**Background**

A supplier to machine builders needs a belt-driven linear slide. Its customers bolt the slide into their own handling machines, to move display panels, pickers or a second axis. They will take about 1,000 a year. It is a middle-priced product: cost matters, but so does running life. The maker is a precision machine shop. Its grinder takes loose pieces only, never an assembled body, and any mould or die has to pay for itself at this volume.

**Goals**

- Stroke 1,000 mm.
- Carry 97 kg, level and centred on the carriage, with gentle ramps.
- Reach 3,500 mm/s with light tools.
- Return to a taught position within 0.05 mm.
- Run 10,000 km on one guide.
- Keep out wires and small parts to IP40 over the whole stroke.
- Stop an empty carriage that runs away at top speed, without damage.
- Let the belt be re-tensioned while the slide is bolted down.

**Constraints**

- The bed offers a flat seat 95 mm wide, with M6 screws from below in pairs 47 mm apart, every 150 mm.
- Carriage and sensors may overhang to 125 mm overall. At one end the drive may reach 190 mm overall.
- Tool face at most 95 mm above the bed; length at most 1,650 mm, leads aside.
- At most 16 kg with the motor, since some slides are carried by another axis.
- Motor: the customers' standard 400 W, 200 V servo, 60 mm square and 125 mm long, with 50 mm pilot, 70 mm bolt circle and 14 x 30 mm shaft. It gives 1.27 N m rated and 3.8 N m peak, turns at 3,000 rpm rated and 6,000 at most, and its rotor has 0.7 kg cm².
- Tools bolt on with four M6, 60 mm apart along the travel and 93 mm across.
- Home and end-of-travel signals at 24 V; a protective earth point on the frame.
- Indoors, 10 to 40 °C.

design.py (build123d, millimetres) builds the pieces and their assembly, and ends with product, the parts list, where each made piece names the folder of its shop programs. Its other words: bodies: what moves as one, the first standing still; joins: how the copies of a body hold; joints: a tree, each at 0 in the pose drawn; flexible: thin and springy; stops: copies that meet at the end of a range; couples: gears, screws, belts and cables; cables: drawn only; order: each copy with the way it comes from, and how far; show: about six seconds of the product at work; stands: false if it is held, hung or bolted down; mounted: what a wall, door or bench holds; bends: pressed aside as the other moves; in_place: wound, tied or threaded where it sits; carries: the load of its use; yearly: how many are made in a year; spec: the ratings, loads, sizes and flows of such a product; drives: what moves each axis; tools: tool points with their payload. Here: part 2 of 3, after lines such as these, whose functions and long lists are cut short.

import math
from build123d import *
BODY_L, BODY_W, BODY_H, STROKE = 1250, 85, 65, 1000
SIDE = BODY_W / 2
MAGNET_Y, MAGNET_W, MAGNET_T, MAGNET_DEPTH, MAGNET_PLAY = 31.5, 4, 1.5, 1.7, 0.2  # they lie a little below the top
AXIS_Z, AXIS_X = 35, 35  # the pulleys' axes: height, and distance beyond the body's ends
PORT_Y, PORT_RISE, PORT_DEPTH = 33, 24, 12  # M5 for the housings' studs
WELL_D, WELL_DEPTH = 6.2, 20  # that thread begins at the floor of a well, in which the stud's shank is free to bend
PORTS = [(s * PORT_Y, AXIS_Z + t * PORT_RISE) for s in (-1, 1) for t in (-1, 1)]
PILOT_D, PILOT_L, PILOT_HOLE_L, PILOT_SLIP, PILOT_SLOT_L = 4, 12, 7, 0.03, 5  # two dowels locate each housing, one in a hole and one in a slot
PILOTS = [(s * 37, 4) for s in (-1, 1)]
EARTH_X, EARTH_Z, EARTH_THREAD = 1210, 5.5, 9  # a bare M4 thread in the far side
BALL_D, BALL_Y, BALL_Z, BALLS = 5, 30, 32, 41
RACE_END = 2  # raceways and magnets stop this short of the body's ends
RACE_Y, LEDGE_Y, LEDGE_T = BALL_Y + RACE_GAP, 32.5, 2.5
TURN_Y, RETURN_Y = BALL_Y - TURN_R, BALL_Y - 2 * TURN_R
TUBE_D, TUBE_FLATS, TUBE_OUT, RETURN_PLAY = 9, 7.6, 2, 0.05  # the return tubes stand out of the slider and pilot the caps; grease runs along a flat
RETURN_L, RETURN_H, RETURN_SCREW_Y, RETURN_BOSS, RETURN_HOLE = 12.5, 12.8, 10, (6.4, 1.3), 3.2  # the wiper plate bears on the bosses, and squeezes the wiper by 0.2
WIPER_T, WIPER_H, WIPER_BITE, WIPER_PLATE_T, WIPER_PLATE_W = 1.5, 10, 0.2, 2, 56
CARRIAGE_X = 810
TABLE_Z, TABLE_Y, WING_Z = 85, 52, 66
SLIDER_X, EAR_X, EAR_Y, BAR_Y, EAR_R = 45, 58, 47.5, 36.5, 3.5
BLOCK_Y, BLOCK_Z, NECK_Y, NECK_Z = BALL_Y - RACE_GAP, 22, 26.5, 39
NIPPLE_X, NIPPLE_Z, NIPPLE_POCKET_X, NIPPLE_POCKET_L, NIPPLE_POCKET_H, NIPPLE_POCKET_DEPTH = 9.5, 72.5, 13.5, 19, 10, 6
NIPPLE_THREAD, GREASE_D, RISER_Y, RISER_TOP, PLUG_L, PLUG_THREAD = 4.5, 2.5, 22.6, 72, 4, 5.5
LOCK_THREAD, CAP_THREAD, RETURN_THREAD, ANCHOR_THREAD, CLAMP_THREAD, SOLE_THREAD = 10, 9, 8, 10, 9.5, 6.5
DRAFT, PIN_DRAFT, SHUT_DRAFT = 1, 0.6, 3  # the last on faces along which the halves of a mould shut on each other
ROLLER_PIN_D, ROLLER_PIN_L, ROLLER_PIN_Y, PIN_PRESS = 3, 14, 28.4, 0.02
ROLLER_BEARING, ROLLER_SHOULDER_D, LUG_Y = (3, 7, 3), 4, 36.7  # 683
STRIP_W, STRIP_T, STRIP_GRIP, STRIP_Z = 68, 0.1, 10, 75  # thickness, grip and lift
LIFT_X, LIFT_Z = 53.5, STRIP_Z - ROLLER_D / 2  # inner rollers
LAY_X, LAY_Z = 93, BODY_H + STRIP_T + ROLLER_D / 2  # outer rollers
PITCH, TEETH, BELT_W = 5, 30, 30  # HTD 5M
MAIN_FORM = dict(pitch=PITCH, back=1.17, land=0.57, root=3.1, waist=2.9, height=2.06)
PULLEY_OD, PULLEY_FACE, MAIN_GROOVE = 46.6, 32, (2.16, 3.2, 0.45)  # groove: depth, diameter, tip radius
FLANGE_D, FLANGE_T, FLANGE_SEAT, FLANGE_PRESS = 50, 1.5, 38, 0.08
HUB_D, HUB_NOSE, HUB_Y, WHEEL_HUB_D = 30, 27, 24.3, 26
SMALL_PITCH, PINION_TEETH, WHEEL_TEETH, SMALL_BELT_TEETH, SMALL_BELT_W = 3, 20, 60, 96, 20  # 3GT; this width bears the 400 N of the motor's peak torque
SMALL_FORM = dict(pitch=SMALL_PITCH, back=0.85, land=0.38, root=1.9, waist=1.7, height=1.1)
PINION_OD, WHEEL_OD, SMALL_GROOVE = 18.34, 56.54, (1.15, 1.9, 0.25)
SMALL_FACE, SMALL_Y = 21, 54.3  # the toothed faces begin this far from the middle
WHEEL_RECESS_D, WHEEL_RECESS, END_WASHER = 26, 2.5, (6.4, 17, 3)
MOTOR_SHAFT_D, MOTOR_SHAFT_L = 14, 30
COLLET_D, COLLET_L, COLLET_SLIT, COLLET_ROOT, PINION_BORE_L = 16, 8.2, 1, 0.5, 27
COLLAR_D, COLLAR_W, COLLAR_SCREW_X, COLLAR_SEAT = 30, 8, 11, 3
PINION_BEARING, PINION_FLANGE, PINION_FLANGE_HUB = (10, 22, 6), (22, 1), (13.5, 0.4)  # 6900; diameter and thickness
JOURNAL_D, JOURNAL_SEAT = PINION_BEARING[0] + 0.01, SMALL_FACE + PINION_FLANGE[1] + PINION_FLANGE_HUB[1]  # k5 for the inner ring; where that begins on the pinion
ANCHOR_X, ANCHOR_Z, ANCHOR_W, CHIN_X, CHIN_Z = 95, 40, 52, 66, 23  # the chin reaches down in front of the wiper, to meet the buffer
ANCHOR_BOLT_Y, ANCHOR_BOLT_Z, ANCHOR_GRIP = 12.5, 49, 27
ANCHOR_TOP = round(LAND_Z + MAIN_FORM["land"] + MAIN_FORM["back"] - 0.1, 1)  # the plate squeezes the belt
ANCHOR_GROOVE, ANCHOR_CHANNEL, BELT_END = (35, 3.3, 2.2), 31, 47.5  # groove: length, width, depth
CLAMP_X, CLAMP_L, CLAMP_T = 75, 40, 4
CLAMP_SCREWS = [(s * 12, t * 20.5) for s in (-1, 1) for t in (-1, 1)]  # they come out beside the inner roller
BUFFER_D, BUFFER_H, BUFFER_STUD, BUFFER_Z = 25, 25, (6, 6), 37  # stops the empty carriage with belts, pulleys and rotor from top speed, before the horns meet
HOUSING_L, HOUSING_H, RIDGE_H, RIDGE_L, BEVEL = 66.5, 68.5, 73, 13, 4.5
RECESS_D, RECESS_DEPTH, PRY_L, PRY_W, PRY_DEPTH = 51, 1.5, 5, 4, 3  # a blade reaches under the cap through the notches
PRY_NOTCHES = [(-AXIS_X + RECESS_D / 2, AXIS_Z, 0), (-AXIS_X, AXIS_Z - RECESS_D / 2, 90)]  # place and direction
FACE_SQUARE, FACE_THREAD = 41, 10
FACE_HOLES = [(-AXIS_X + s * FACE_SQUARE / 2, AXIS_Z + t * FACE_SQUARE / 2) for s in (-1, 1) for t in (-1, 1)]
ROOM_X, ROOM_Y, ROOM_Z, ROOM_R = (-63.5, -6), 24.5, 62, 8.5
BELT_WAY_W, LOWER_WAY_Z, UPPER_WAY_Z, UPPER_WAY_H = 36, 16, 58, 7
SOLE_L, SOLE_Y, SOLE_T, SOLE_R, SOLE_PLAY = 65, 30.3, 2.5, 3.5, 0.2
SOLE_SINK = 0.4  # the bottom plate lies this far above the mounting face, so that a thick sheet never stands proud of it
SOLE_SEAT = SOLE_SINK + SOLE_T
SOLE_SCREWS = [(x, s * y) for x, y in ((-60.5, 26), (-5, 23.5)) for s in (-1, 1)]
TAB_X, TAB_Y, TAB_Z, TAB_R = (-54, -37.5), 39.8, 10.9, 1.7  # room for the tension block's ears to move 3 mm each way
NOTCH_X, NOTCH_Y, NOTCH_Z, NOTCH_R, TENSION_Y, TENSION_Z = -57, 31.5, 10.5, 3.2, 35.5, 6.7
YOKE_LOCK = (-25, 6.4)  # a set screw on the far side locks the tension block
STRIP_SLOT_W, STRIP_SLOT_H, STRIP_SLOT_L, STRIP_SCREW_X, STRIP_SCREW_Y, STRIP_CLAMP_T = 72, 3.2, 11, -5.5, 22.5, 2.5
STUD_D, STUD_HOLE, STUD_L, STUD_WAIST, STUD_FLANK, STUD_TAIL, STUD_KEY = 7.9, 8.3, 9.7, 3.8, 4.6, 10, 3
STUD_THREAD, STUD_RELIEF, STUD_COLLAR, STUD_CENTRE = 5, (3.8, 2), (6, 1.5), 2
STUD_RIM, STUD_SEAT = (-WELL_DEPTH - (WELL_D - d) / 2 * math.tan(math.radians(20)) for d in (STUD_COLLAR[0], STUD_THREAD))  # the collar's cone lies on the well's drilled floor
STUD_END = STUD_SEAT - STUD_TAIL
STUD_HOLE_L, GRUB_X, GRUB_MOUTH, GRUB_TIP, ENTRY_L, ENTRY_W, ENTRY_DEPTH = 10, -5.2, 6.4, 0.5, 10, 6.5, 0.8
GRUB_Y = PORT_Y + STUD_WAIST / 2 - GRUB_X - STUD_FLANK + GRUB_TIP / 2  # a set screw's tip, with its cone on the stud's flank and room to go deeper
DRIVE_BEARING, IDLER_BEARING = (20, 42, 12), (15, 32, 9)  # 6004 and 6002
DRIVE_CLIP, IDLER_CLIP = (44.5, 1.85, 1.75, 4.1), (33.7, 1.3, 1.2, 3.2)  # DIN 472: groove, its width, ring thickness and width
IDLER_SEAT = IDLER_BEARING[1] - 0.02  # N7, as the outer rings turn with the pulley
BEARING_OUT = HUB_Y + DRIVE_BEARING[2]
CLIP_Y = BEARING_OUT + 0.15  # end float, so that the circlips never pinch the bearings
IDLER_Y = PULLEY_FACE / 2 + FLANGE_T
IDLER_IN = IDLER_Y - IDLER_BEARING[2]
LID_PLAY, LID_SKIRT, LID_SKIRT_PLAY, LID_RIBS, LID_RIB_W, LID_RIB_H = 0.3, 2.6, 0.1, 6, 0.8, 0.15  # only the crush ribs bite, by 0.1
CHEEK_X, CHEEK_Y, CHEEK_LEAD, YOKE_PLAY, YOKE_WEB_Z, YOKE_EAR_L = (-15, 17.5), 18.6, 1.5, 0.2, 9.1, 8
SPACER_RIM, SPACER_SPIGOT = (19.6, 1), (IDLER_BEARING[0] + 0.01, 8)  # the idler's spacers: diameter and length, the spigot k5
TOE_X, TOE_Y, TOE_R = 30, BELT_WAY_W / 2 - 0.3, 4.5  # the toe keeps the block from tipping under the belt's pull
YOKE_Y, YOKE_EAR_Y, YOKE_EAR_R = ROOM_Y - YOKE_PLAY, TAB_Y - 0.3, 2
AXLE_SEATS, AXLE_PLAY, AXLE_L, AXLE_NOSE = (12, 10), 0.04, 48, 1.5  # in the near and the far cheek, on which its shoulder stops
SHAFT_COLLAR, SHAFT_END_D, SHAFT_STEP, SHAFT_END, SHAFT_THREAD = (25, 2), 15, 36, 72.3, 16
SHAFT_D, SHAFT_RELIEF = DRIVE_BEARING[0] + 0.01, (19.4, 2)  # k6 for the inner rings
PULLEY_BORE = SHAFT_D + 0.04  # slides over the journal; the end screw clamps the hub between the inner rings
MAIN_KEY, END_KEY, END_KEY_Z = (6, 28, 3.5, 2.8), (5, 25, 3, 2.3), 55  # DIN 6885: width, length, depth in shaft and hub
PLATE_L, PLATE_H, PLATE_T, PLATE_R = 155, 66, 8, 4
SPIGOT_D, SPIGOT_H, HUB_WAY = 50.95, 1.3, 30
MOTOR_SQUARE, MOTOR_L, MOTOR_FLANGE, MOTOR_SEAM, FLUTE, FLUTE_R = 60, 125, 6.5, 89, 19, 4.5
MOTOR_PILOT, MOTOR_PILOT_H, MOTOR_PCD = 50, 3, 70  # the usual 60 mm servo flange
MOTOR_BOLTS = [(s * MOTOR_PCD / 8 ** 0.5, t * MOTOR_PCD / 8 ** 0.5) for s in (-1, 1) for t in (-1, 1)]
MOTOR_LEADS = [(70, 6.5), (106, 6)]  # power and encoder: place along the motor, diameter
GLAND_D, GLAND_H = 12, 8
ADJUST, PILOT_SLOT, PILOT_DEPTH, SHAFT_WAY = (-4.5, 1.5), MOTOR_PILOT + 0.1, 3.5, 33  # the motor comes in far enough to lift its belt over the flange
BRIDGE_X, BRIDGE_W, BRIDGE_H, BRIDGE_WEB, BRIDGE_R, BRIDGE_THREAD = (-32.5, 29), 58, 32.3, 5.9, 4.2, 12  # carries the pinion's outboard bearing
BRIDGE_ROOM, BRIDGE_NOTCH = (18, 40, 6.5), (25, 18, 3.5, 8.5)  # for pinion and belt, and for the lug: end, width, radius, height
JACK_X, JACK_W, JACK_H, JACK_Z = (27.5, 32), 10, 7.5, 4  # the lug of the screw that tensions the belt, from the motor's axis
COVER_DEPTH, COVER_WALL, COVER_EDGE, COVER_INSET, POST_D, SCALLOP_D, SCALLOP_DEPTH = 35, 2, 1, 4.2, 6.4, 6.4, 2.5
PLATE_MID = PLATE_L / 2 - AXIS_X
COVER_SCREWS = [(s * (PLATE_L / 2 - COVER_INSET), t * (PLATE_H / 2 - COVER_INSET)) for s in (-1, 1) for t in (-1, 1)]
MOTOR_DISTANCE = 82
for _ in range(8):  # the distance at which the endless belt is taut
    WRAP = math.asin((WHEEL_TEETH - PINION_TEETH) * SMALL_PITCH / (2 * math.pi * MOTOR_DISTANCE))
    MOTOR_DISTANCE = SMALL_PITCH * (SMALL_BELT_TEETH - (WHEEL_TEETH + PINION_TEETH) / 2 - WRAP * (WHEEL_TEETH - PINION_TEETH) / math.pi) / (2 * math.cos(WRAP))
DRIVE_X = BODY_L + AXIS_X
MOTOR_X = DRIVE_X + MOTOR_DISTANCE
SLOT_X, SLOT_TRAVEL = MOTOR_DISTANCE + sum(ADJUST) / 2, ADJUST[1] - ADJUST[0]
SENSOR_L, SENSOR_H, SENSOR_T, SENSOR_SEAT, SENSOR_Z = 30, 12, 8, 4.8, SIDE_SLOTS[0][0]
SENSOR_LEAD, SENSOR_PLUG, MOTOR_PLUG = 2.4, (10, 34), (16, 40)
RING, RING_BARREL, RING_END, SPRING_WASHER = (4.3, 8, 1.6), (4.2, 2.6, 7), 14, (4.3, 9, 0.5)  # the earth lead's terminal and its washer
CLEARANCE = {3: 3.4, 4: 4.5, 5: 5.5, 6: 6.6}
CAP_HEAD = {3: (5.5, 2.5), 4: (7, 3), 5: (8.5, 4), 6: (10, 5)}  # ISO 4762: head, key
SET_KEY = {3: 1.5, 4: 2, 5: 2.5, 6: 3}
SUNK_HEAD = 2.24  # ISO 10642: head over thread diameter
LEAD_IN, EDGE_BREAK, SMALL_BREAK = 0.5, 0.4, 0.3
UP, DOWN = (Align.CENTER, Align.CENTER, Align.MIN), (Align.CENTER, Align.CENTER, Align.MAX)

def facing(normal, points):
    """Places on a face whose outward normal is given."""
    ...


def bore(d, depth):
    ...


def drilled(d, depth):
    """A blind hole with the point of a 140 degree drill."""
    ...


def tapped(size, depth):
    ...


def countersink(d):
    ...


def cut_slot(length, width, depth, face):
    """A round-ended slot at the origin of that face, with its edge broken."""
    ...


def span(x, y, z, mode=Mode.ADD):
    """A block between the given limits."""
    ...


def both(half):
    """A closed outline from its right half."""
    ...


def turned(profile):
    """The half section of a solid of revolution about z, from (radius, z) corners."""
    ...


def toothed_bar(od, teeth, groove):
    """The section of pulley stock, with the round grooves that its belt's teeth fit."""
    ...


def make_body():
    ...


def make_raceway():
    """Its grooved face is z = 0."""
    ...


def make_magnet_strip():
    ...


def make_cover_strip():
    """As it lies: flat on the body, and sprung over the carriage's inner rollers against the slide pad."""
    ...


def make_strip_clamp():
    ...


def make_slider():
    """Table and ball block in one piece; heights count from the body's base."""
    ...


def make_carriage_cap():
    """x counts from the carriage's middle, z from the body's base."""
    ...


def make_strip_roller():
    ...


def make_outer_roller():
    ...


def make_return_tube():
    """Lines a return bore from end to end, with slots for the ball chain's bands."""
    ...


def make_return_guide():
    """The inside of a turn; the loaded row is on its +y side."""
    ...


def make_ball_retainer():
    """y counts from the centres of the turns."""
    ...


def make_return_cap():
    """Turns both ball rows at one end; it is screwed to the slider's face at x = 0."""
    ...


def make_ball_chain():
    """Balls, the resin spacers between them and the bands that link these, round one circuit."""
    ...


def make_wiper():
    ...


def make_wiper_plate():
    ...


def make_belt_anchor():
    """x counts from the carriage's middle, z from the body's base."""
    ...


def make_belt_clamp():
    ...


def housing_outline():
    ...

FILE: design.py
def make_end_housing():
    """The same at both ends; it meets the body at x = 0."""
    room_l, tab_l = ROOM_X[1] - ROOM_X[0], TAB_X[1] - TAB_X[0]
    clip_d, clip_w = DRIVE_CLIP[:2]
    with BuildPart() as housing:
        with BuildSketch(Plane.XZ):
            Polygon(*housing_outline(), align=None)
        extrude(amount=SIDE, both=True)
        # the tension screws' notches
        with BuildSketch(Plane.YZ.offset(NOTCH_X)):
            with Locations(*[(s * (NOTCH_Y + NOTCH_Z), 0) for s in (-1, 1)]):
                RectangleRounded(2 * NOTCH_Z, 2 * NOTCH_Z, NOTCH_R)
        extrude(amount=-HOUSING_L, mode=Mode.SUBTRACT)
        # the edges that a hand meets are broken: both sides, the front of the ridge, and all round the notches and the rear's foot
        sides = [edge for face in housing.faces().filter_by(Axis.Y) if abs(face.center().Y) > NOTCH_Y + 1 for edge in face.edges()]
        foot = [edge for edge in housing.edges() if edge.center().X < NOTCH_X + 0.1 and edge.center().Z < NOTCH_Z + 0.1 and (edge.center().Z < 0.1 or edge.center().X < 0.1 - HOUSING_L)]
        chamfer([*sides, *foot, housing.edges().group_by(Axis.Z)[-1].sort_by(Axis.X)[-1]], EDGE_BREAK)
        # from below: pulley room, the ears' room, the bottom plate's recess
        with BuildSketch():
            with Locations((sum(ROOM_X) / 2, 0)):
                RectangleRounded(room_l, 2 * ROOM_Y, ROOM_R)
        extrude(amount=ROOM_Z, mode=Mode.SUBTRACT)
        with BuildSketch():
            with Locations((sum(TAB_X) / 2, 0)):
                RectangleRounded(tab_l, 2 * TAB_Y, TAB_R)
        extrude(amount=TAB_Z, mode=Mode.SUBTRACT)
        with BuildSketch():
            RectangleRounded(2 * SOLE_L, 2 * SOLE_Y, SOLE_R)
        extrude(amount=SOLE_SEAT, mode=Mode.SUBTRACT)
        with facing((0, 0, -1), [(x, y, SOLE_SEAT) for x, y in SOLE_SCREWS]):
            tapped(3, SOLE_THREAD)
        # towards the body: belt ways, strip slot, stud and dowel holes, buffer thread
        span((-AXIS_X, 0), (-BELT_WAY_W / 2, BELT_WAY_W / 2), (0, LOWER_WAY_Z), Mode.SUBTRACT)
        with BuildSketch(Plane.YZ):
            with Locations((0, UPPER_WAY_Z)):
                SlotOverall(BELT_WAY_W, UPPER_WAY_H)
        extrude(amount=ROOM_X[1] - 2, mode=Mode.SUBTRACT)
        cut_slot(STRIP_SLOT_W, STRIP_SLOT_H, STRIP_SLOT_L, Plane((0, 0, BODY_H + STRIP_SLOT_H / 2), (0, 1, 0), (1, 0, 0)))
        with facing((1, 0, 0), [(0, y, z) for y, z in PORTS]):
            bore(STUD_HOLE, STUD_HOLE_L)
            countersink(STUD_HOLE + 2 * LEAD_IN)
        with facing((1, 0, 0), [(0, *PILOTS[0])]):
            drilled(PILOT_D + PILOT_SLIP, PILOT_HOLE_L)
        with BuildSketch(Plane.YZ):
            with Locations(PILOTS[1]):
                SlotOverall(PILOT_SLOT_L, PILOT_D + PILOT_SLIP)
        extrude(amount=-PILOT_HOLE_L, mode=Mode.SUBTRACT)
        with facing((1, 0, 0), [(0, y, z) for y, z in PILOTS]):
            countersink(PILOT_D + 2 * LEAD_IN)
        with facing((1, 0, 0), [(0, 0, BUFFER_Z)]):
            bore(BUFFER_STUD[0], -ROOM_X[1])
        with Locations(*[(STRIP_SCREW_X, s * STRIP_SCREW_Y, RIDGE_H) for s in (-1, 1)]):
            bore(4, RIDGE_H - BODY_H - STRIP_SLOT_H)
        # the tension screws and their lock
        with facing((-1, 0, 0), [(NOTCH_X, s * TENSION_Y, TENSION_Z) for s in (-1, 1)]):
            bore(CLEARANCE[4], TAB_X[0] - NOTCH_X + 2)
        with facing((0, 1, 0), [(YOKE_LOCK[0], SIDE, YOKE_LOCK[1])]):
            bore(4, SIDE - ROOM_Y)
        # both sides: bearing seat 42 H7, circlip groove, cap recess, motor plate threads, stud locks
        for s in (-1, 1):
            with facing((0, s, 0), [(-AXIS_X, s * SIDE, AXIS_Z)]):
                bore(DRIVE_BEARING[1], SIDE)
                bore(RECESS_D, RECESS_DEPTH)
                with Locations((0, 0, -RECESS_DEPTH)):
                    Cone(DRIVE_BEARING[1] / 2, DRIVE_BEARING[1] / 2 + LEAD_IN, LEAD_IN, align=DOWN, mode=Mode.SUBTRACT)
                with Locations((0, 0, CLIP_Y + DRIVE_CLIP[2] - SIDE)):
                    bore(clip_d, clip_w)
            for x, z, angle in PRY_NOTCHES:
                cut_slot(PRY_L, PRY_W, PRY_DEPTH, Plane((x, s * SIDE, z), Vector(1, 0, 0).rotate(Axis.Y, angle), (0, s, 0)))
            with facing((0, s, 0), [(x, s * SIDE, z) for x, z in FACE_HOLES]):
                tapped(5, FACE_THREAD)
            with facing((0, s, 0), [(GRUB_X, s * SIDE, AXIS_Z + t * PORT_RISE) for t in (-1, 1)]):
                bore(5, SIDE - PORT_Y)
                countersink(GRUB_MOUTH)
            cut_slot(2 * ENTRY_L, ENTRY_W, ENTRY_DEPTH, Plane((0, s * SIDE, AXIS_Z - PORT_RISE), (1, 0, 0), (0, s, 0)))
    return housing.part


def make_bottom_plate():
    with BuildPart() as plate:
        with BuildSketch():
            with Locations((-SOLE_L / 2, 0)):
                RectangleRounded(SOLE_L - 2 * SOLE_PLAY, 2 * (SOLE_Y - SOLE_PLAY), SOLE_R)
            with Locations((sum(TAB_X) / 2, 0)):
                RectangleRounded(TAB_X[1] - TAB_X[0] - 2 * SOLE_PLAY, 2 * (TAB_Y - SOLE_PLAY), TAB_R)
        extrude(amount=SOLE_T)
        with facing((0, 0, -1), [(x, y, 0) for x, y in SOLE_SCREWS]):
            bore(CLEARANCE[3], SOLE_T)
            countersink(3 * SUNK_HEAD)
    return plate.part


def stud_profile():
    r, tail, waist, (collar, thick), (relief, width) = STUD_D / 2, STUD_THREAD / 2, STUD_WAIST / 2, STUD_COLLAR, STUD_RELIEF
    return [(0, STUD_END + STUD_CENTRE / 2 / math.tan(math.radians(30))), (STUD_CENTRE / 2, STUD_END), (tail - 0.6, STUD_END), (tail, STUD_END + 0.6),
            (tail, STUD_SEAT - width), (relief / 2, STUD_SEAT - width), (relief / 2, STUD_SEAT), (tail, STUD_SEAT), (collar / 2, STUD_RIM), (collar / 2, thick - WELL_DEPTH),
            (waist, thick - WELL_DEPTH), (waist, STUD_FLANK), (r, STUD_FLANK + r - waist), (r, STUD_L - LEAD_IN), (r - LEAD_IN, STUD_L), (0, STUD_L)]


def make_housing_stud():
    """The body's end is z = 0. A cone-point screw on the head's 45 degree flank draws the housing against it; the waisted shank gives until the head leans on its hole."""
    with BuildPart() as stud:
        revolve(turned(stud_profile()), Axis.Z)
        with BuildSketch(Plane.XY.offset(STUD_L)):
            RegularPolygon(STUD_KEY / 2, 6, major_radius=False)
        extrude(amount=-STUD_KEY, mode=Mode.SUBTRACT)
        with Locations((0, 0, STUD_L)):
            drilled(STUD_KEY, STUD_KEY + 1)
    return stud.part


def make_round_cap():
    """Its outer face is z = 0; the ribbed skirt is pressed into the bearing seat."""
    r, skirt, low = (RECESS_D - LID_PLAY) / 2, (DRIVE_BEARING[1] - LID_SKIRT_PLAY) / 2, -RECESS_DEPTH - LID_SKIRT
    with BuildPart() as ribs:
        with BuildSketch():
            with PolarLocations(skirt, LID_RIBS):
                Rectangle(2, LID_RIB_W)
        extrude(amount=low)
        revolve(turned([(skirt - 0.3, -RECESS_DEPTH), (skirt - 0.3, low + LEAD_IN), (skirt - 0.1, low + LEAD_IN), (skirt + LID_RIB_H, low + 3 * LEAD_IN), (skirt + LID_RIB_H, -RECESS_DEPTH)]),
                Axis.Z, mode=Mode.INTERSECT)
    with BuildPart() as cap:
        revolve(turned([(0, 0), (0, -RECESS_DEPTH), (skirt - 1.4, -RECESS_DEPTH), (skirt - 1.2, low), (skirt - 0.4, low), (skirt, low + 0.4),
                        (skirt, -RECESS_DEPTH), (r, -RECESS_DEPTH), (r - 0.05, 0)]), Axis.Z)
        fillet(cap.edges().filter_by(GeomType.CIRCLE).sort_by(SortBy.RADIUS)[0], RECESS_DEPTH / 2)
        add(ribs.part)
    return cap.part


def yoke_outline():
    low, top = SOLE_SEAT + YOKE_PLAY - AXIS_Z, ROOM_Z - YOKE_PLAY - AXIS_Z
    return both([(YOKE_Y, low), (YOKE_Y, top), (CHEEK_Y + CHEEK_LEAD, top), (CHEEK_Y, top - CHEEK_LEAD), (CHEEK_Y, YOKE_WEB_Z - AXIS_Z)])


def make_tension_block():
    """The idler's axis is the y axis."""
    low = SOLE_SEAT + YOKE_PLAY - AXIS_Z
    with BuildPart() as block:
        with BuildSketch(Plane.YZ.offset(CHEEK_X[0])):
            Polygon(*yoke_outline(), align=None)
        extrude(amount=CHEEK_X[1] - CHEEK_X[0])
        with BuildSketch(Plane.XY.offset(low)) as foot:
            with Locations((CHEEK_X[0], 0)):
                Rectangle(CHEEK_X[1] - CHEEK_X[0], 2 * YOKE_Y, align=(Align.MIN, Align.CENTER))
                Rectangle(YOKE_EAR_L, 2 * YOKE_EAR_Y, align=(Align.MIN, Align.CENTER))
            fillet(foot.vertices().group_by(Axis.X)[1].sort_by(Axis.Y)[1:3], YOKE_EAR_R)
            Rectangle(4 * YOKE_Y, 2 * CHEEK_Y, mode=Mode.SUBTRACT)
        extrude(amount=TAB_Z - SOLE_SEAT - 2 * YOKE_PLAY)
        with BuildSketch(Plane.XY.offset(low)) as toe:
            Rectangle(CHEEK_X[1], 2 * YOKE_Y, align=(Align.MIN, Align.CENTER))
            Rectangle(TOE_X, 2 * TOE_Y, align=(Align.MIN, Align.CENTER))
            fillet(toe.vertices().group_by(Axis.X)[1].sort_by(Axis.Y)[1:3], TOE_R)
        extrude(amount=YOKE_WEB_Z - SOLE_SEAT - YOKE_PLAY)
        with facing((0, -1, 0), [(0, -YOKE_Y, 0)]):
            bore(AXLE_SEATS[0], YOKE_Y)
            bore(AXLE_SEATS[1], 2 * YOKE_Y)
            countersink(AXLE_SEATS[0] + 2 * LEAD_IN)
        with facing((-1, 0, 0), [(CHEEK_X[0], s * TENSION_Y, TENSION_Z - AXIS_Z) for s in (-1, 1)]):
            bore(4, YOKE_EAR_L)
        with facing((-1, 0, 0), [(CHEEK_X[0], s * (CHEEK_Y + YOKE_Y) / 2, 0) for s in (-1, 1)]):
            bore(3, -CHEEK_X[0])
    return block.part


def axle_profile():
    """From the nose, which picks up the idler and enters the far cheek, to the near end."""
    near, far = ((d - AXLE_PLAY) / 2 for d in AXLE_SEATS)
    end = AXLE_L / 2
    return [(0, -end), (far - AXLE_NOSE, -end), (far, AXLE_NOSE - end), (far, -CHEEK_Y), (near - LEAD_IN, -CHEEK_Y), (near, LEAD_IN - CHEEK_Y), (near, end - LEAD_IN), (near - LEAD_IN, end), (0, end)]


def make_idler_axle():
    with BuildPart() as axle:
        revolve(turned(axle_profile()), Axis.Z)
    return axle.part


def spacer_profile():
    (rim, thick), (spigot, length), r = SPACER_RIM, SPACER_SPIGOT, AXLE_SEATS[0] / 2
    return [(r + 0.3, -length), (spigot / 2 - LEAD_IN, -length), (spigot / 2, LEAD_IN - length), (spigot / 2, 0), (rim / 2, 0), (rim / 2, thick - LEAD_IN), (rim / 2 - LEAD_IN, thick),
            (r + LEAD_IN, thick), (r, thick - LEAD_IN), (r, 0.3 - length)]


def make_idler_spacer():
    """Its spigot is pressed into an inner ring, whose face is z = 0."""
    with BuildPart() as spacer:
        revolve(turned(spacer_profile()), Axis.Z)
    return spacer.part


def pulley_rim():
    """Radius and z of what is turned on a main pulley, from one flange seat, clear over the teeth, to the other."""
    half = [(FLANGE_SEAT / 2 - 0.3, IDLER_Y), (FLANGE_SEAT / 2, IDLER_Y - 0.3), (FLANGE_SEAT / 2, PULLEY_FACE / 2), (PULLEY_OD / 2 + 0.3, PULLEY_FACE / 2)]
    return [*half, *[(r, -z) for r, z in reversed(half)]]


def make_idler_pulley():
    seat = IDLER_SEAT / 2
    with BuildPart() as pulley:
        extrude(toothed_bar(PULLEY_OD, TEETH, MAIN_GROOVE), amount=IDLER_Y, both=True)
        revolve(turned([(seat, IDLER_Y - LEAD_IN), (seat + LEAD_IN, IDLER_Y), *pulley_rim(), (seat + LEAD_IN, -IDLER_Y), (seat, LEAD_IN - IDLER_Y)]), Axis.Z, mode=Mode.INTERSECT)
        for s in (-1, 1):
            with facing((0, 0, s), [(0, 0, s * IDLER_IN)]):
                bore(*IDLER_CLIP[:2])
    return pulley.part


def keyway(bore_d, key, z):
    span((0, bore_d / 2 + key[3]), (-key[0] / 2, key[0] / 2), z, Mode.SUBTRACT)


def make_drive_pulley():
    r = PULLEY_BORE / 2
    hub = [(r, HUB_Y - LEAD_IN), (r + LEAD_IN, HUB_Y), (HUB_NOSE / 2, HUB_Y), (HUB_D / 2, HUB_Y - (HUB_D - HUB_NOSE) / 2), (HUB_D / 2, IDLER_Y)]
    with BuildPart() as pulley:
        extrude(toothed_bar(PULLEY_OD, TEETH, MAIN_GROOVE), amount=HUB_Y, both=True)
        revolve(turned([*hub, *pulley_rim(), *[(u, -z) for u, z in reversed(hub)]]), Axis.Z, mode=Mode.INTERSECT)
        keyway(DRIVE_BEARING[0], MAIN_KEY, (-HUB_Y, HUB_Y))
    return pulley.part


def flange_profile():
    r = (FLANGE_SEAT - FLANGE_PRESS) / 2
    return [(r, 0), (PULLEY_OD / 2, 0), (FLANGE_D / 2, 0.5), (FLANGE_D / 2, FLANGE_T), (r, FLANGE_T)]


def make_pulley_flange():
    with BuildPart() as flange:
        revolve(turned(flange_profile()), Axis.Z)
    return flange.part


def shaft_profile():
    (collar, collar_l), (relief, width), r, end = SHAFT_COLLAR, SHAFT_RELIEF, SHAFT_D / 2, SHAFT_END_D / 2
    return [(0, -BEARING_OUT - collar_l), (collar / 2, -BEARING_OUT - collar_l), (collar / 2, -BEARING_OUT), (relief / 2, -BEARING_OUT), (relief / 2, width - BEARING_OUT), (r, width - BEARING_OUT),
            (r, SHAFT_STEP - LEAD_IN), (r - LEAD_IN, SHAFT_STEP), (end, SHAFT_STEP), (end, SHAFT_END - LEAD_IN), (end - LEAD_IN, SHAFT_END), (0, SHAFT_END)]


def make_drive_shaft():
    """z = 0 is the middle of the main belt."""
    with BuildPart() as shaft:
        revolve(turned(shaft_profile()), Axis.Z)
        for d, z, (width, length, depth, _) in ((DRIVE_BEARING[0], 0, MAIN_KEY), (SHAFT_END_D, END_KEY_Z, END_KEY)):
            with BuildSketch(Plane.YZ.offset(d / 2 - depth)):
                with Locations((0, z)):
                    SlotOverall(length, width, rotation=90)
            extrude(amount=depth, mode=Mode.SUBTRACT)
        with Locations((0, 0, SHAFT_END)):
            tapped(6, SHAFT_THREAD)
    return shaft.part


# ================================================================ reduction
def make_motor_plate():
    """The drive shaft is the z axis; the face on the housing is z = 0."""
    with BuildPart() as plate:
        with BuildSketch():
            with Locations((PLATE_MID, 0)):
                RectangleRounded(PLATE_L, PLATE_H, PLATE_R)
        extrude(amount=PLATE_T)
        chamfer([edge for face in plate.faces().filter_by(Axis.Z) for edge in face.edges()], EDGE_BREAK)
        Cylinder(SPIGOT_D / 2, SPIGOT_H, align=DOWN)
        chamfer(plate.edges().group_by(Axis.Z)[0], 0.3)
        with Locations((0, 0, PLATE_T)):
            bore(HUB_WAY, PLATE_T + SPIGOT_H)
            with GridLocations(FACE_SQUARE, FACE_SQUARE, 2, 2):
                bore(CLEARANCE[5], PLATE_T)
                countersink(5 * SUNK_HEAD)
            with Locations(*[(PLATE_MID + x, y) for x, y in COVER_SCREWS]):
                bore(3, PLATE_T)
        with BuildSketch():  # the motor slides in slots to tension its belt
            with Locations((SLOT_X, 0)):
                SlotCenterToCenter(SLOT_TRAVEL, PILOT_SLOT)
        extrude(amount=PILOT_DEPTH, mode=Mode.SUBTRACT)
        chamfer(plate.edges(Select.LAST).group_by(Axis.Z)[0], LEAD_IN)
        with BuildSketch():
            with Locations((SLOT_X, 0)):
                SlotCenterToCenter(SLOT_TRAVEL, SHAFT_WAY)
                with Locations(*MOTOR_BOLTS):
                    SlotCenterToCenter(SLOT_TRAVEL, CLEARANCE[4])
        extrude(amount=PLATE_T, mode=Mode.SUBTRACT)
        lug = [MOTOR_DISTANCE + x for x in JACK_X]
        span(lug, (-JACK_W / 2, JACK_W / 2), (PLATE_T, PLATE_T + JACK_H))
        with facing((1, 0, 0), [(lug[1], 0, PLATE_T + JACK_Z)]):
            bore(CLEARANCE[3], lug[1] - lug[0])
    return plate.part


def make_bearing_bridge():
    """Stands on the motor plate at z = 0, round the motor's axis; the motor's screws go into its feet.

    The jack screw draws it, and by the bearing the motor, before those screws are tightened, so that the
    bearing takes the belt's 390 N of pretension. Bolted up, the motor's shaft takes a third at most."""
    seat, under = PINION_BEARING[1], BRIDGE_H - BRIDGE_WEB
    with BuildPart() as bridge:
        with BuildSketch():
            with Locations((sum(BRIDGE_X) / 2, 0)):
                RectangleRounded(BRIDGE_X[1] - BRIDGE_X[0], BRIDGE_W, BRIDGE_R)
        extrude(amount=BRIDGE_H)
        for (x, width, r, height), side in (((*BRIDGE_ROOM, under), Align.MAX), (BRIDGE_NOTCH, Align.MIN)):
            with BuildSketch():
                with Locations((x, 0)):
                    RectangleRounded(2 * BRIDGE_W, width, r, align=(side, Align.CENTER))
            extrude(amount=height, mode=Mode.SUBTRACT)
        with facing((0, 0, -1), [(0, 0, under)]):
            bore(seat, BRIDGE_WEB)
            countersink(seat + 2 * LEAD_IN)
        with facing((0, 0, -1), [(x, y, 0) for x, y in MOTOR_BOLTS]):
            tapped(4, BRIDGE_THREAD)
        with facing((1, 0, 0), [(BRIDGE_NOTCH[0], 0, JACK_Z)]):
            bore(3, BRIDGE_NOTCH[0] - BRIDGE_ROOM[0])
    return bridge.part


def wheel_profile():
    r, hub, top = SHAFT_END_D / 2, BEARING_OUT - SMALL_Y, SMALL_FACE
    return [(r + LEAD_IN, hub), (WHEEL_HUB_D / 2, hub), (WHEEL_HUB_D / 2, 0), (WHEEL_OD / 2 + 0.3, 0), (WHEEL_OD / 2 + 0.3, top),
            (WHEEL_RECESS_D / 2, top), (WHEEL_RECESS_D / 2, top - WHEEL_RECESS), (r, top - WHEEL_RECESS), (r, hub + LEAD_IN)]


def make_reduction_pulley():
    """Its teeth begin at z = 0; the long hub bears on the drive bearing."""
    with BuildPart() as pulley:
        extrude(toothed_bar(WHEEL_OD, WHEEL_TEETH, SMALL_GROOVE), amount=max(SMALL_FACE, SMALL_Y - BEARING_OUT), both=True)
        revolve(turned(wheel_profile()), Axis.Z, mode=Mode.INTERSECT)
        keyway(SHAFT_END_D, END_KEY, (BEARING_OUT - SMALL_Y, SMALL_FACE))
    return pulley.part


def make_motor_pinion():
    """Its teeth begin at z = 0; below them is the slit sleeve that the collar closes on the motor's shaft, above them the journal."""
    with BuildPart() as pinion:
        extrude(toothed_bar(PINION_OD, PINION_TEETH, SMALL_GROOVE), amount=SMALL_FACE)
        Cylinder(JOURNAL_D / 2, JOURNAL_SEAT + PINION_BEARING[2], align=UP)
        chamfer(pinion.edges().group_by(Axis.Z)[-1], LEAD_IN)
        Cylinder(COLLET_D / 2, COLLET_L, align=DOWN)
        with facing((0, 0, -1), [(0, 0, -COLLET_L)]):
            bore(MOTOR_SHAFT_D, PINION_BORE_L)
            countersink(MOTOR_SHAFT_D + 0.6)
        span((-COLLET_D, COLLET_D), (-COLLET_SLIT / 2, COLLET_SLIT / 2), (-COLLET_L, -COLLET_ROOT), Mode.SUBTRACT)
    return pinion.part


def pinion_flange_profile():
    """Its hub touches only the bearing's inner ring."""
    (rim, thick), (hub, rise), r = PINION_FLANGE, PINION_FLANGE_HUB, JOURNAL_D / 2 - PIN_PRESS
    return [(r, thick + rise), (hub / 2, thick + rise), (hub / 2, thick), (rim / 2, thick), (rim / 2, 0), (r, 0)]


def make_pinion_flange():
    with BuildPart() as flange:
        revolve(turned(pinion_flange_profile()), Axis.Z)
    return flange.part

def cover_room():
    with BuildPart() as room:
        with BuildSketch():
            Rectangle(PLATE_L - 2 * COVER_WALL, PLATE_H - 2 * COVER_WALL)
        extrude(amount=COVER_DEPTH - COVER_WALL, taper=DRAFT)
        fillet(room.edges().group_by(Axis.Z)[-1], COVER_WALL / 4)
        with Locations(*COVER_SCREWS):  # the corner posts
            Cone(POST_D / 2, POST_D / 2 + COVER_DEPTH * math.tan(math.radians(DRAFT)), COVER_DEPTH, align=UP, mode=Mode.SUBTRACT)
    return room.solids().sort_by(SortBy.VOLUME)[-1]


def cover_skin():
    with BuildPart() as skin:
        with BuildSketch():
            RectangleRounded(PLATE_L, PLATE_H, PLATE_R)
        extrude(amount=COVER_DEPTH, taper=DRAFT)
        fillet(skin.edges().group_by(Axis.Z)[-1], COVER_EDGE)
        for x, y in COVER_SCREWS:  # the screws' heads lie in open corners
            with BuildSketch(Plane.XY.offset(COVER_DEPTH - SCALLOP_DEPTH)):
                with Locations((x + math.copysign(SCALLOP_D, x), y + math.copysign(SCALLOP_D, y))):
                    RectangleRounded(3 * SCALLOP_D, 3 * SCALLOP_D, SCALLOP_D / 2)
            extrude(amount=SCALLOP_DEPTH, taper=-DRAFT, mode=Mode.SUBTRACT)
    return skin.part


def cover_pins():
    """The screw holes, which taper towards the heads."""
    length = COVER_DEPTH - SCALLOP_DEPTH
    with BuildPart() as pins:
        with Locations(*COVER_SCREWS):
            Cone(1.6 + length * math.tan(math.radians(PIN_DRAFT)), 1.6, length, align=UP)
    return pins.part


def make_reduction_cover():
    with BuildPart() as cover:
        add(cover_skin())
        add(cover_room(), mode=Mode.SUBTRACT)
        add(cover_pins(), mode=Mode.SUBTRACT)
    return cover.part


# ================================================================ bought parts
def toothed_belt(form, n1, n2, distance, teeth, width, start=0.0, gap=None):
    """Round pulleys of n1 and n2 teeth at x = 0 and x = distance; the first tooth lies start along the upper run."""
    pitch = form["pitch"]
    r1, r2 = n1 * pitch / (2 * math.pi), n2 * pitch / (2 * math.pi)
    a = math.asin((r1 - r2) / distance)
    run, wrap = distance * math.cos(a), r2 * (math.pi - 2 * a)

    def at(s, h):
        s %= teeth * pitch
        if s < run:
            return (r1 + h) * math.sin(a) + s * math.cos(a), (r1 + h) * math.cos(a) - s * math.sin(a)
        if s < run + wrap:
            t = math.pi / 2 - a - (s - run) / r2
            return distance + (r2 + h) * math.cos(t), (r2 + h) * math.sin(t)
        if s < 2 * run + wrap:
            return distance + (r2 + h) * math.sin(a) - (s - run - wrap) * math.cos(a), -(r2 + h) * math.cos(a) - (s - run - wrap) * math.sin(a)
        t = a - math.pi / 2 - (s - 2 * run - wrap) / r1
        return (r1 + h) * math.cos(t), (r1 + h) * math.sin(t)

    land, tip, back = -form["land"], -form["land"] - form["height"], form["back"]
    waist, edges = tip + form["waist"] * 0.42, []
    for k in range(teeth):
        s = start + k * pitch
        p = [at(s + u, h) for u, h in ((-form["root"] / 2, land), (-form["waist"] / 2, waist), (0, tip), (form["waist"] / 2, waist), (form["root"] / 2, land), (pitch - form["root"] / 2, land))]
        edges += [Edge.make_line(p[0], p[1]), Edge.make_three_point_arc(*p[1:4]), Edge.make_line(p[3], p[4]), Edge.make_line(p[4], p[5])]
    with BuildLine() as outside:
        Line(at(0, back), at(run, back))
        ThreePointArc(at(run, back), (distance + r2 + back, 0), at(run + wrap, back))
        Line(at(run + wrap, back), at(2 * run + wrap, back))
        ThreePointArc(at(2 * run + wrap, back), (-r1 - back, 0), at(0, back))
    loop = Face(outside.wire(), [Wire(edges)])
    if gap:
        loop = loop - Pos(sum(gap) / 2, r1) * Rectangle(gap[1] - gap[0], 2 * pitch)
    with BuildPart() as belt:
        extrude(Pos(0, 0, -width / 2) * loop, amount=width, dir=(0, 0, 1))
    return belt.part


def make_main_belt():
    distance, middle = BODY_L + 2 * AXIS_X, CARRIAGE_X + AXIS_X
    return toothed_belt(MAIN_FORM, TEETH, TEETH, distance, TEETH + round(2 * distance / PITCH), BELT_W, gap=(middle - BELT_END, middle + BELT_END))


SMALL_START = WHEEL_TEETH * SMALL_PITCH / (2 * math.pi) * -WRAP + SMALL_PITCH / 2
PINION_TURN = 90 - math.degrees(WRAP) - (SMALL_START - MOTOR_DISTANCE * math.cos(WRAP)) % SMALL_PITCH / SMALL_PITCH * 360 / PINION_TEETH - 180 / PINION_TEETH


def make_reduction_belt():
    return toothed_belt(SMALL_FORM, WHEEL_TEETH, PINION_TEETH, MOTOR_DISTANCE, SMALL_BELT_TEETH, SMALL_BELT_W, SMALL_START)


def make_servo_motor():
    """The flange's face is z = 0, the shaft points to +z."""
    half = MOTOR_SQUARE / 2
    with BuildSketch() as section:
        Rectangle(MOTOR_SQUARE, MOTOR_SQUARE)
        with GridLocations(MOTOR_SQUARE, MOTOR_SQUARE, 2, 2):
            RectangleRounded(2 * (half - FLUTE), 2 * (half - FLUTE), FLUTE_R, mode=Mode.SUBTRACT)
        fillet([v for v in section.vertices() if max(abs(v.X), abs(v.Y)) > half - 0.01], 1.5)
        with GridLocations(MOTOR_SQUARE, 2 * (FLUTE - 3.5), 2, 2):
            Circle(1, mode=Mode.SUBTRACT)
    with BuildPart() as motor:
        extrude(section.sketch, amount=-MOTOR_SEAM + 0.4)
        extrude(Pos(0, 0, -MOTOR_SEAM - 0.4) * section.sketch, amount=MOTOR_SEAM + 1.9 - MOTOR_L)
        with BuildSketch():
            Rectangle(MOTOR_SQUARE - 1.6, 2 * FLUTE - 10)
            Rectangle(2 * FLUTE - 3, MOTOR_SQUARE - 1.6)
            Circle(half - 3)
        extrude(amount=-MOTOR_L)
        with BuildSketch():
            RectangleRounded(MOTOR_SQUARE, MOTOR_SQUARE, 4)
        extrude(amount=-MOTOR_FLANGE)
        Cylinder(MOTOR_PILOT / 2, MOTOR_PILOT_H, align=UP)
        chamfer(motor.edges().group_by(Axis.Z)[-1], LEAD_IN)
        with Locations(*MOTOR_BOLTS):
            bore(CLEARANCE[4], MOTOR_FLANGE)
        with Locations((0, 0, MOTOR_PILOT_H)):
            bore(MOTOR_SHAFT_D + 0.1, MOTOR_PILOT_H + MOTOR_SEAM)
        with facing((1, 0, 0), [(half, 0, -z) for z, _ in MOTOR_LEADS]):
            Cone(GLAND_D / 2, GLAND_D / 2 - 1.5, GLAND_H, align=UP)
    return motor.part


def make_motor_shaft():
    with BuildPart() as shaft:
        with Locations((0, 0, MOTOR_SHAFT_L)):
            Cylinder(MOTOR_SHAFT_D / 2, MOTOR_SHAFT_L + MOTOR_SEAM - 0.05, align=DOWN)
        chamfer(shaft.edges().group_by(Axis.Z)[-1], LEAD_IN)
    return shaft.part


def make_clamp_collar():
    with BuildPart() as collar:
        with BuildSketch():
            Circle(COLLAR_D / 2)
            Circle(COLLET_D / 2, mode=Mode.SUBTRACT)
            Rectangle(COLLAR_D, 1.5, align=(Align.MIN, Align.CENTER), mode=Mode.SUBTRACT)
        extrude(amount=COLLAR_W)
        with facing((0, 1, 0), [(COLLAR_SCREW_X, COLLAR_D / 2, COLLAR_W / 2)]):
            bore(CAP_HEAD[3][0] + 0.3, COLLAR_D / 2 - COLLAR_SEAT)
            bore(CLEARANCE[3], COLLAR_D / 2)
            bore(3, COLLAR_D)
    return collar.part


def make_bearing_ring(size, outer):
    """The outer ring carries the seals, which lie a little behind the faces."""
    d, od, width = size
    split, rim = d / 2 + 0.16 * (od - d), od / 2 - 0.12 * (od - d)
    with BuildPart() as ring:
        if outer:
            revolve(turned([(split + 0.2, 0.4), (rim, 0.4), (rim, 0), (od / 2 - 0.3, 0), (od / 2, 0.3),
                            (od / 2, width - 0.3), (od / 2 - 0.3, width), (rim, width), (rim, width - 0.4), (split + 0.2, width - 0.4)]), Axis.Z)
        else:
            revolve(turned([(d / 2 + 0.3, 0), (split, 0), (split, width), (d / 2 + 0.3, width), (d / 2, width - 0.3), (d / 2, 0.3)]), Axis.Z)
    return ring.part


def make_bore_circlip(clip):
    groove, _, thick, width = clip
    r, hole, gap = groove / 2, 2.5, 7
    with BuildPart() as ring:
        with BuildSketch():
            Circle(r)
            with Locations((0, -0.2 * width)):
                Circle(r - 0.8 * width, mode=Mode.SUBTRACT)
            eyes = [(s * (gap / 2 + hole), -math.sqrt((r - 3.3) ** 2 - (gap / 2 + hole) ** 2)) for s in (-1, 1)]
            with Locations(*eyes):
                Circle(hole - 0.1)
                Circle(hole / 2, mode=Mode.SUBTRACT)
            Rectangle(gap, 2 * r, align=(Align.CENTER, Align.MAX), mode=Mode.SUBTRACT)
        extrude(amount=thick)
    return ring.part


def make_key(key):
    with BuildPart() as part:
        with BuildSketch():
            SlotOverall(key[1], key[0])
        extrude(amount=key[0])
        chamfer(part.edges().group_by(Axis.Z)[0] + part.edges().group_by(Axis.Z)[-1], 0.3)
    return part.part


def make_washer(d, od, thick):
    with BuildPart() as washer:
        with BuildSketch():
            Circle(od / 2)
            Circle(d / 2, mode=Mode.SUBTRACT)
        extrude(amount=thick)
    return washer.part


def socket(z, key, depth):
    with BuildSketch(Plane.XY.offset(z)) as hexagon:
        RegularPolygon(key / 2, 6, major_radius=False)
    extrude(hexagon.sketch, amount=-depth, mode=Mode.SUBTRACT)


def make_cap_screw(d, length):
    head, key = CAP_HEAD[d]
    with BuildPart() as screw:
        revolve(turned([(0, -length), (0.38 * d, -length), (d / 2, 0.12 * d - length), (d / 2, 0), (head / 2, 0), (head / 2, 0.9 * d), (head / 2 - 0.1 * d, d), (0, d)]), Axis.Z)
        socket(d, key, 0.55 * d)
    return screw.part


def make_sunk_screw(d, length):
    head = SUNK_HEAD * d / 2
    with BuildPart() as screw:
        revolve(turned([(0, -length), (0.4 * d, -length), (d / 2, 0.1 * d - length), (d / 2, d / 2 - head), (head, 0), (0, 0)]), Axis.Z)
        socket(0, SET_KEY[d] + 0.5, 0.44 * d)
    return screw.part


def make_set_screw(d, length, tip=None):
    """tip: the flat at the end of a cone point."""
    r = tip / 2 if tip else 0.38 * d
    with BuildPart() as screw:
        revolve(turned([(0, -length), (r, -length), (d / 2, d / 2 - r - length), (d / 2, 0), (0, 0)]), Axis.Z)
        socket(0, SET_KEY[d], 2)
    return screw.part


def make_square_nut(d, flats, height):
    with BuildPart() as nut:
        with BuildSketch():
            Rectangle(flats, flats)
            Circle(d / 2, mode=Mode.SUBTRACT)
        extrude(amount=height)
    return nut.part


def make_dowel(d, length):
    with BuildPart() as pin:
        Cylinder(d / 2, length, align=UP)
        chamfer(pin.edges().filter_by(GeomType.CIRCLE), 0.1 * d)
    return pin.part


def make_buffer():
    with BuildPart() as buffer:
        Cylinder(BUFFER_D / 2, BUFFER_H, align=UP)
        fillet(buffer.edges().group_by(Axis.Z)[-1], 1.5)
        Cylinder(BUFFER_STUD[0] / 2, BUFFER_STUD[1], align=DOWN)
    return buffer.part


def make_blanking_plug():
    """Its head lies on z = 0; the barb opens behind the wall."""
    stem, wall = CLEARANCE[4] / 2, TAB_X[0] - NOTCH_X
    with BuildPart() as plug:
        revolve(turned([(0, -wall - 2.5), (stem - 0.5, -wall - 2.5), (stem + 0.35, -wall), (stem, -wall), (stem, 0), (3.5, 0), (3.2, 1.5), (0, 1.5)]), Axis.Z)
    return plug.part


def make_ring_terminal():
    """The palm lies on z = 0; the lead leaves along +x."""
    (hole, width, thick), (tube, inner, length) = RING, RING_BARREL
    neck = Plane.YZ.offset(RING_END - length)
    with BuildPart() as terminal:
        with BuildSketch():
            Circle(width / 2)
            Rectangle(width / 2 + 0.1, width, align=(Align.MIN, Align.CENTER))
            Circle(hole / 2, mode=Mode.SUBTRACT)
        extrude(amount=thick)
        with BuildSketch(Plane.YZ.offset(width / 2)):
            with Locations((0, thick / 2)):
                RectangleRounded(width, thick, 0.2 * thick)
        with BuildSketch(neck):
            with Locations((0, tube / 2)):
                RectangleRounded(tube, tube, tube / 2 - 0.02)
        loft()
        with facing((1, 0, 0), [(RING_END, 0, tube / 2)]):
            Cylinder(tube / 2, length, align=DOWN)
            bore(inner, length)
    return terminal.part


def make_grease_nipple():
    with BuildPart() as nipple:
        with BuildSketch():
            RegularPolygon(3, 6, major_radius=False)
        extrude(amount=2.5)
        revolve(turned([(0, -4), (1.6, -4), (2, -3.6), (2, 2.5), (1.8, 4.5), (2.5, 5.5), (2.5, 6.5), (1.3, 8.5), (0, 8.5)]), Axis.Z)
        with facing((0, 0, -1), [(0, 0, -4)]):
            bore(1.6, 10)
    return nipple.part


def make_sensor():
    """Its back is z = 0, with a rib that sits in the body's slot; the lead leaves towards -x."""
    with BuildPart() as sensor:
        with BuildSketch():
            RectangleRounded(SENSOR_L, SENSOR_H, 1.5)
        extrude(amount=SENSOR_T)
        for s in (-1, 1):
            span((s * 4, s * 12), (-1.5, 1.5), (-1, 0))
        with Locations((0, 0, SENSOR_T)):
            bore(CLEARANCE[3], SENSOR_T)
            bore(6, SENSOR_T - SENSOR_SEAT)
    return sensor.part


def make_plug(size, contacts):
    """A keyed cable plug along z; its lead enters at z = 0."""
    d, length = size
    with BuildPart() as plug:
        revolve(turned([(0, 0), (0.28 * d, 0), (0.42 * d, 0.3 * length), (d / 2, 0.32 * length), (d / 2, 0.8 * length),
                        (0.4 * d, 0.8 * length), (0.4 * d, length), (0.3 * d, length), (0.3 * d, 0.82 * length), (0, 0.82 * length)]), Axis.Z)
        span((0.26 * d, 0.32 * d), (-0.04 * d, 0.04 * d), (0.82 * length, length))
        with Locations((0, 0, 0.82 * length)):
            with PolarLocations(0.17 * d, contacts, start_angle=180 / contacts):
                Cylinder(0.5, 0.15 * length, align=UP)
    return plug.part


# ================================================================ places
def toward(normal, at, x_dir=None):
    return Plane(origin=at, x_dir=x_dir, z_dir=normal).location


NEAR = Rot(90, 0, 0)  # a piece's z points to -y
CARRIAGE = Pos(CARRIAGE_X, 0, 0)
CARRIAGE_ENDS = [CARRIAGE, CARRIAGE * Rot(0, 0, 180)]
HOUSINGS = [Location(), Pos(BODY_L, 0, 0) * Rot(0, 0, 180)]
IDLER, DRIVE, MOTOR = Pos(-AXIS_X, 0, AXIS_Z), Pos(DRIVE_X, 0, AXIS_Z) * NEAR, Pos(MOTOR_X, 0, AXIS_Z) * NEAR
PINION = MOTOR * Pos(0, 0, SMALL_Y) * Rot(0, 0, PINION_TURN)
COLLAR = PINION * Pos(0, 0, -COLLAR_W - 0.1)
BRIDGE = MOTOR * Pos(0, 0, SIDE + PLATE_T)
COVER = DRIVE * Pos(PLATE_MID, 0, SIDE + PLATE_T)
FLIPS = [Location(), Rot(180, 0, 0)]
ROLLERS = [end * Pos(x, 0, z) * NEAR for x, z in ((LIFT_X, LIFT_Z), (LAY_X, LAY_Z)) for end in CARRIAGE_ENDS]
SENSOR_PLUGS = [(1215, SIDE + 40 - 12 * k, SENSOR_PLUG[0] / 2) for k in (2, 1, 0)]
EARTH, EARTH_END = toward((0, 1, 0), (EARTH_X, SIDE, EARTH_Z), (1, 0, 0)), Pos(1305, SIDE + 16, 0) * Rot(0, 0, 180)
MOTOR_PLUGS = [(MOTOR_X + 62 + 18 * k, z - SIDE - 42 - 14 * k, MOTOR_PLUG[0] / 2) for k, (z, _) in enumerate(MOTOR_LEADS)]
TRAVEL = [ANCHOR_X + BUFFER_H - CARRIAGE_X, BODY_L - ANCHOR_X - BUFFER_H - CARRIAGE_X]

if __name__ == "__main__":
    raceway, magnet, housing, sole, stud, lid = make_raceway(), make_magnet_strip(), make_end_housing(), make_bottom_plate(), make_housing_stud(), make_round_cap()
    cap, roller, outer_roller, pin, anchor, clamp = make_carriage_cap(), make_strip_roller(), make_outer_roller(), make_dowel(ROLLER_PIN_D, ROLLER_PIN_L), make_belt_anchor(), make_belt_clamp()
    chain, tube, guide, return_cap, retainer = make_ball_chain(), make_return_tube(), make_return_guide(), make_return_cap(), make_ball_retainer()
    flange, sensor = make_pulley_flange(), make_sensor()
    assembly = Compound(children=[
        make_body(),  # Body-1
        *[toward((0, -s, 0), (RACE_END, s * RACE_Y, BALL_Z), (1, 0, 0)) * raceway for s in (-1, 1)],  # Raceway
        *[Pos(RACE_END, s * MAGNET_Y, BODY_H - MAGNET_DEPTH) * magnet for s in (-1, 1)],  # Magnet strip
        make_cover_strip(),  # Cover strip-1
        *[end * housing for end in HOUSINGS],  # End housing
        *[end * Pos(0, 0, SOLE_SINK) * sole for end in HOUSINGS],  # Bottom plate
        *[end * toward((0, 0, -1), (x, y, SOLE_SINK)) * make_sunk_screw(3, 8) for end in HOUSINGS for x, y in SOLE_SCREWS],  # Bottom screw
        *[end * toward((-1, 0, 0), (0, y, z)) * stud for end in HOUSINGS for y, z in PORTS],  # Housing stud
        *[end * toward((0, y, 0), (GRUB_X, math.copysign(GRUB_Y + 6, y), z)) * make_set_screw(5, 6, GRUB_TIP) for end in HOUSINGS for y, z in PORTS],  # Stud set screw
        *[end * toward((1, 0, 0), (-PILOT_L / 2, y, z)) * make_dowel(PILOT_D, PILOT_L) for end in HOUSINGS for y, z in PILOTS],  # Housing dowel
        *[end * Pos(STRIP_SCREW_X, 0, BODY_H + STRIP_T) * make_strip_clamp() for end in HOUSINGS],  # Strip clamp
        *[end * Pos(STRIP_SCREW_X, s * STRIP_SCREW_Y, BODY_H + STRIP_T + STRIP_CLAMP_T + 5) * make_set_screw(4, 5) for end in HOUSINGS for s in (-1, 1)],  # Strip set screw
        *[end * toward((1, 0, 0), (0, 0, BUFFER_Z)) * make_buffer() for end in HOUSINGS],  # Buffer
        *[toward((0, s, 0), (x, s * SIDE, AXIS_Z)) * lid for x, s in ((-AXIS_X, -1), (-AXIS_X, 1), (DRIVE_X, 1))],  # Round cap
        IDLER * make_tension_block(),  # Tension block-1
        *[toward((-1, 0, 0), (NOTCH_X, s * TENSION_Y, TENSION_Z)) * make_cap_screw(4, 16) for s in (-1, 1)],  # Tension screw
        *[HOUSINGS[1] * toward((-1, 0, 0), (NOTCH_X, s * TENSION_Y, TENSION_Z)) * make_blanking_plug() for s in (-1, 1)],  # Blanking plug
        toward((0, 1, 0), (YOKE_LOCK[0], YOKE_Y + 16, YOKE_LOCK[1])) * make_set_screw(4, 16),  # Tension lock screw-1
        IDLER * NEAR * make_idler_axle(),  # Idler axle-1
        *[IDLER * toward((-1, 0, 0), ((AXLE_PLAY - d) / 2 - 6, s * (CHEEK_Y + YOKE_Y) / 2, 0)) * make_set_screw(3, 6) for s, d in zip((-1, 1), AXLE_SEATS)],  # Axle set screw
        IDLER * NEAR * make_idler_pulley(),  # Idler pulley-1
        *[place * flip * Pos(0, 0, PULLEY_FACE / 2) * flange for place in (IDLER * NEAR, DRIVE) for flip in FLIPS],  # Pulley flange
        *[IDLER * NEAR * flip * Pos(0, 0, IDLER_IN) * make_bearing_ring(IDLER_BEARING, False) for flip in FLIPS],  # Idler bearing inner
        *[IDLER * NEAR * flip * Pos(0, 0, IDLER_IN) * make_bearing_ring(IDLER_BEARING, True) for flip in FLIPS],  # Idler bearing outer
        *[IDLER * NEAR * flip * Pos(0, 0, IDLER_IN - IDLER_CLIP[2]) * make_bore_circlip(IDLER_CLIP) for flip in FLIPS],  # Idler circlip
        *[IDLER * NEAR * flip * Pos(0, 0, IDLER_Y) * make_idler_spacer() for flip in FLIPS],  # Idler spacer
        DRIVE * make_drive_shaft(),  # Drive shaft-1
        DRIVE * make_drive_pulley(),  # Drive pulley-1
        DRIVE * toward((1, 0, 0), (DRIVE_BEARING[0] / 2 - MAIN_KEY[2], 0, 0), (0, 0, 1)) * make_key(MAIN_KEY),  # Drive key-1
        *[DRIVE * flip * Pos(0, 0, HUB_Y) * make_bearing_ring(DRIVE_BEARING, False) for flip in FLIPS],  # Drive bearing inner
        *[DRIVE * flip * Pos(0, 0, HUB_Y) * make_bearing_ring(DRIVE_BEARING, True) for flip in FLIPS],  # Drive bearing outer
        *[DRIVE * flip * Pos(0, 0, CLIP_Y) * make_bore_circlip(DRIVE_CLIP) for flip in FLIPS],  # Drive circlip
        IDLER * NEAR * make_main_belt(),  # Main belt-1
        DRIVE * Pos(0, 0, SIDE) * make_motor_plate(),  # Motor plate-1
        *[HOUSINGS[1] * toward((0, 1, 0), (x, SIDE + PLATE_T, z)) * make_sunk_screw(5, 16) for x, z in FACE_HOLES],  # Plate screw
        DRIVE * Pos(0, 0, SMALL_Y) * make_reduction_pulley(),  # Reduction pulley-1
        DRIVE * toward((1, 0, 0), (SHAFT_END_D / 2 - END_KEY[2], 0, END_KEY_Z), (0, 0, 1)) * make_key(END_KEY),  # Reduction key-1
        DRIVE * Pos(0, 0, SMALL_Y + SMALL_FACE - WHEEL_RECESS) * make_washer(*END_WASHER),  # End washer-1
        DRIVE * Pos(0, 0, SMALL_Y + SMALL_FACE - WHEEL_RECESS + END_WASHER[2]) * make_cap_screw(6, 16),  # End screw-1
        MOTOR * Pos(0, 0, SIDE) * make_servo_motor(),  # Servo motor-1
        MOTOR * Pos(0, 0, SIDE) * make_motor_shaft(),  # Motor rotor-1
        *[MOTOR * toward((0, 0, -1), (x, y, SIDE - MOTOR_FLANGE)) * make_cap_screw(4, 25) for x, y in MOTOR_BOLTS],  # Motor screw
        BRIDGE * make_bearing_bridge(),  # Bearing bridge-1
        BRIDGE * toward((1, 0, 0), (JACK_X[1], 0, JACK_Z)) * make_cap_screw(3, 12),  # Jack screw-1
        PINION * make_motor_pinion(),  # Motor pinion-1
        PINION * Pos(0, 0, SMALL_FACE) * make_pinion_flange(),  # Pinion flange-1
        PINION * Pos(0, 0, JOURNAL_SEAT) * make_bearing_ring(PINION_BEARING, False),  # Pinion bearing inner-1
        PINION * Pos(0, 0, JOURNAL_SEAT) * make_bearing_ring(PINION_BEARING, True),  # Pinion bearing outer-1
        COLLAR * make_clamp_collar(),  # Clamp collar-1
        COLLAR * toward((0, 1, 0), (COLLAR_SCREW_X, COLLAR_SEAT, COLLAR_W / 2)) * make_cap_screw(3, 10),  # Collar screw-1
        DRIVE * Pos(0, 0, SMALL_Y + SMALL_FACE / 2) * make_reduction_belt(),  # Reduction belt-1
        COVER * make_reduction_cover(),  # Reduction cover-1
        *[COVER * Pos(x, y, COVER_DEPTH - SCALLOP_DEPTH) * make_cap_screw(3, 40) for x, y in COVER_SCREWS],  # Cover screw
        CARRIAGE * make_slider(),  # Slider-1
        *[end * Pos(0, TURN_Y, BALL_Z) * chain for end in CARRIAGE_ENDS],  # Ball chain
        *[end * Pos(0, TURN_Y, BALL_Z) * retainer for end in CARRIAGE_ENDS],  # Ball retainer
        *[end * Pos(0, RETURN_Y, BALL_Z) * tube for end in CARRIAGE_ENDS],  # Return tube
        *[end * Pos(SLIDER_X + TUBE_OUT, 0, BALL_Z) * flip * Pos(0, TURN_Y) * guide for end in CARRIAGE_ENDS for flip in FLIPS],  # Return guide
        *[end * Pos(SLIDER_X, 0, BALL_Z) * return_cap for end in CARRIAGE_ENDS],  # Return cap
        *[end * toward((1, 0, 0), (SLIDER_X + RETURN_L, 0, BALL_Z), (0, 1, 0)) * make_wiper() for end in CARRIAGE_ENDS],  # Wiper
        *[end * toward((1, 0, 0), (SLIDER_X + RETURN_L + RETURN_BOSS[1], 0, BALL_Z), (0, 1, 0)) * make_wiper_plate() for end in CARRIAGE_ENDS],  # Wiper plate
        *[end * toward((1, 0, 0), (SLIDER_X + RETURN_L + RETURN_BOSS[1] + WIPER_PLATE_T, s * RETURN_SCREW_Y, BALL_Z)) * make_cap_screw(3, 20) for end in CARRIAGE_ENDS for s in (-1, 1)],  # Return screw
        *[end * toward((0, -1, 0), (NIPPLE_X, NIPPLE_POCKET_DEPTH - TABLE_Y, NIPPLE_Z), (1, 0, 0)) * make_grease_nipple() for end in CARRIAGE_ENDS],  # Grease nipple
        *[end * toward((0, 0, -1), (NIPPLE_X, -RISER_Y, BLOCK_Z)) * make_set_screw(6, PLUG_L) for end in CARRIAGE_ENDS],  # Grease plug
        *[end * anchor for end in CARRIAGE_ENDS],  # Belt anchor
        *[end * toward((1, 0, 0), (SLIDER_X + ANCHOR_GRIP, s * ANCHOR_BOLT_Y, ANCHOR_BOLT_Z)) * make_cap_screw(5, 35) for end in CARRIAGE_ENDS for s in (-1, 1)],  # Anchor screw
        *[end * Pos(CLAMP_X, 0, ANCHOR_TOP) * clamp for end in CARRIAGE_ENDS],  # Belt clamp
        *[end * Pos(CLAMP_X + x, y, ANCHOR_TOP + CLAMP_T) * make_sunk_screw(4, 12) for end in CARRIAGE_ENDS for x, y in CLAMP_SCREWS],  # Clamp screw
        *[place * roller for place in ROLLERS[:2]],  # Strip roller
        *[place * flip * Pos(0, 0, ROLLER_PIN_Y) * pin for place in ROLLERS[:2] for flip in FLIPS],  # Roller pin
        *[place * outer_roller for place in ROLLERS[2:]],  # Outer roller
        *[place * flip * Pos(0, 0, LUG_Y) * make_bearing_ring(ROLLER_BEARING, False) for place in ROLLERS[2:] for flip in FLIPS],  # Roller bearing inner
        *[place * flip * Pos(0, 0, LUG_Y) * make_bearing_ring(ROLLER_BEARING, True) for place in ROLLERS[2:] for flip in FLIPS],  # Roller bearing outer
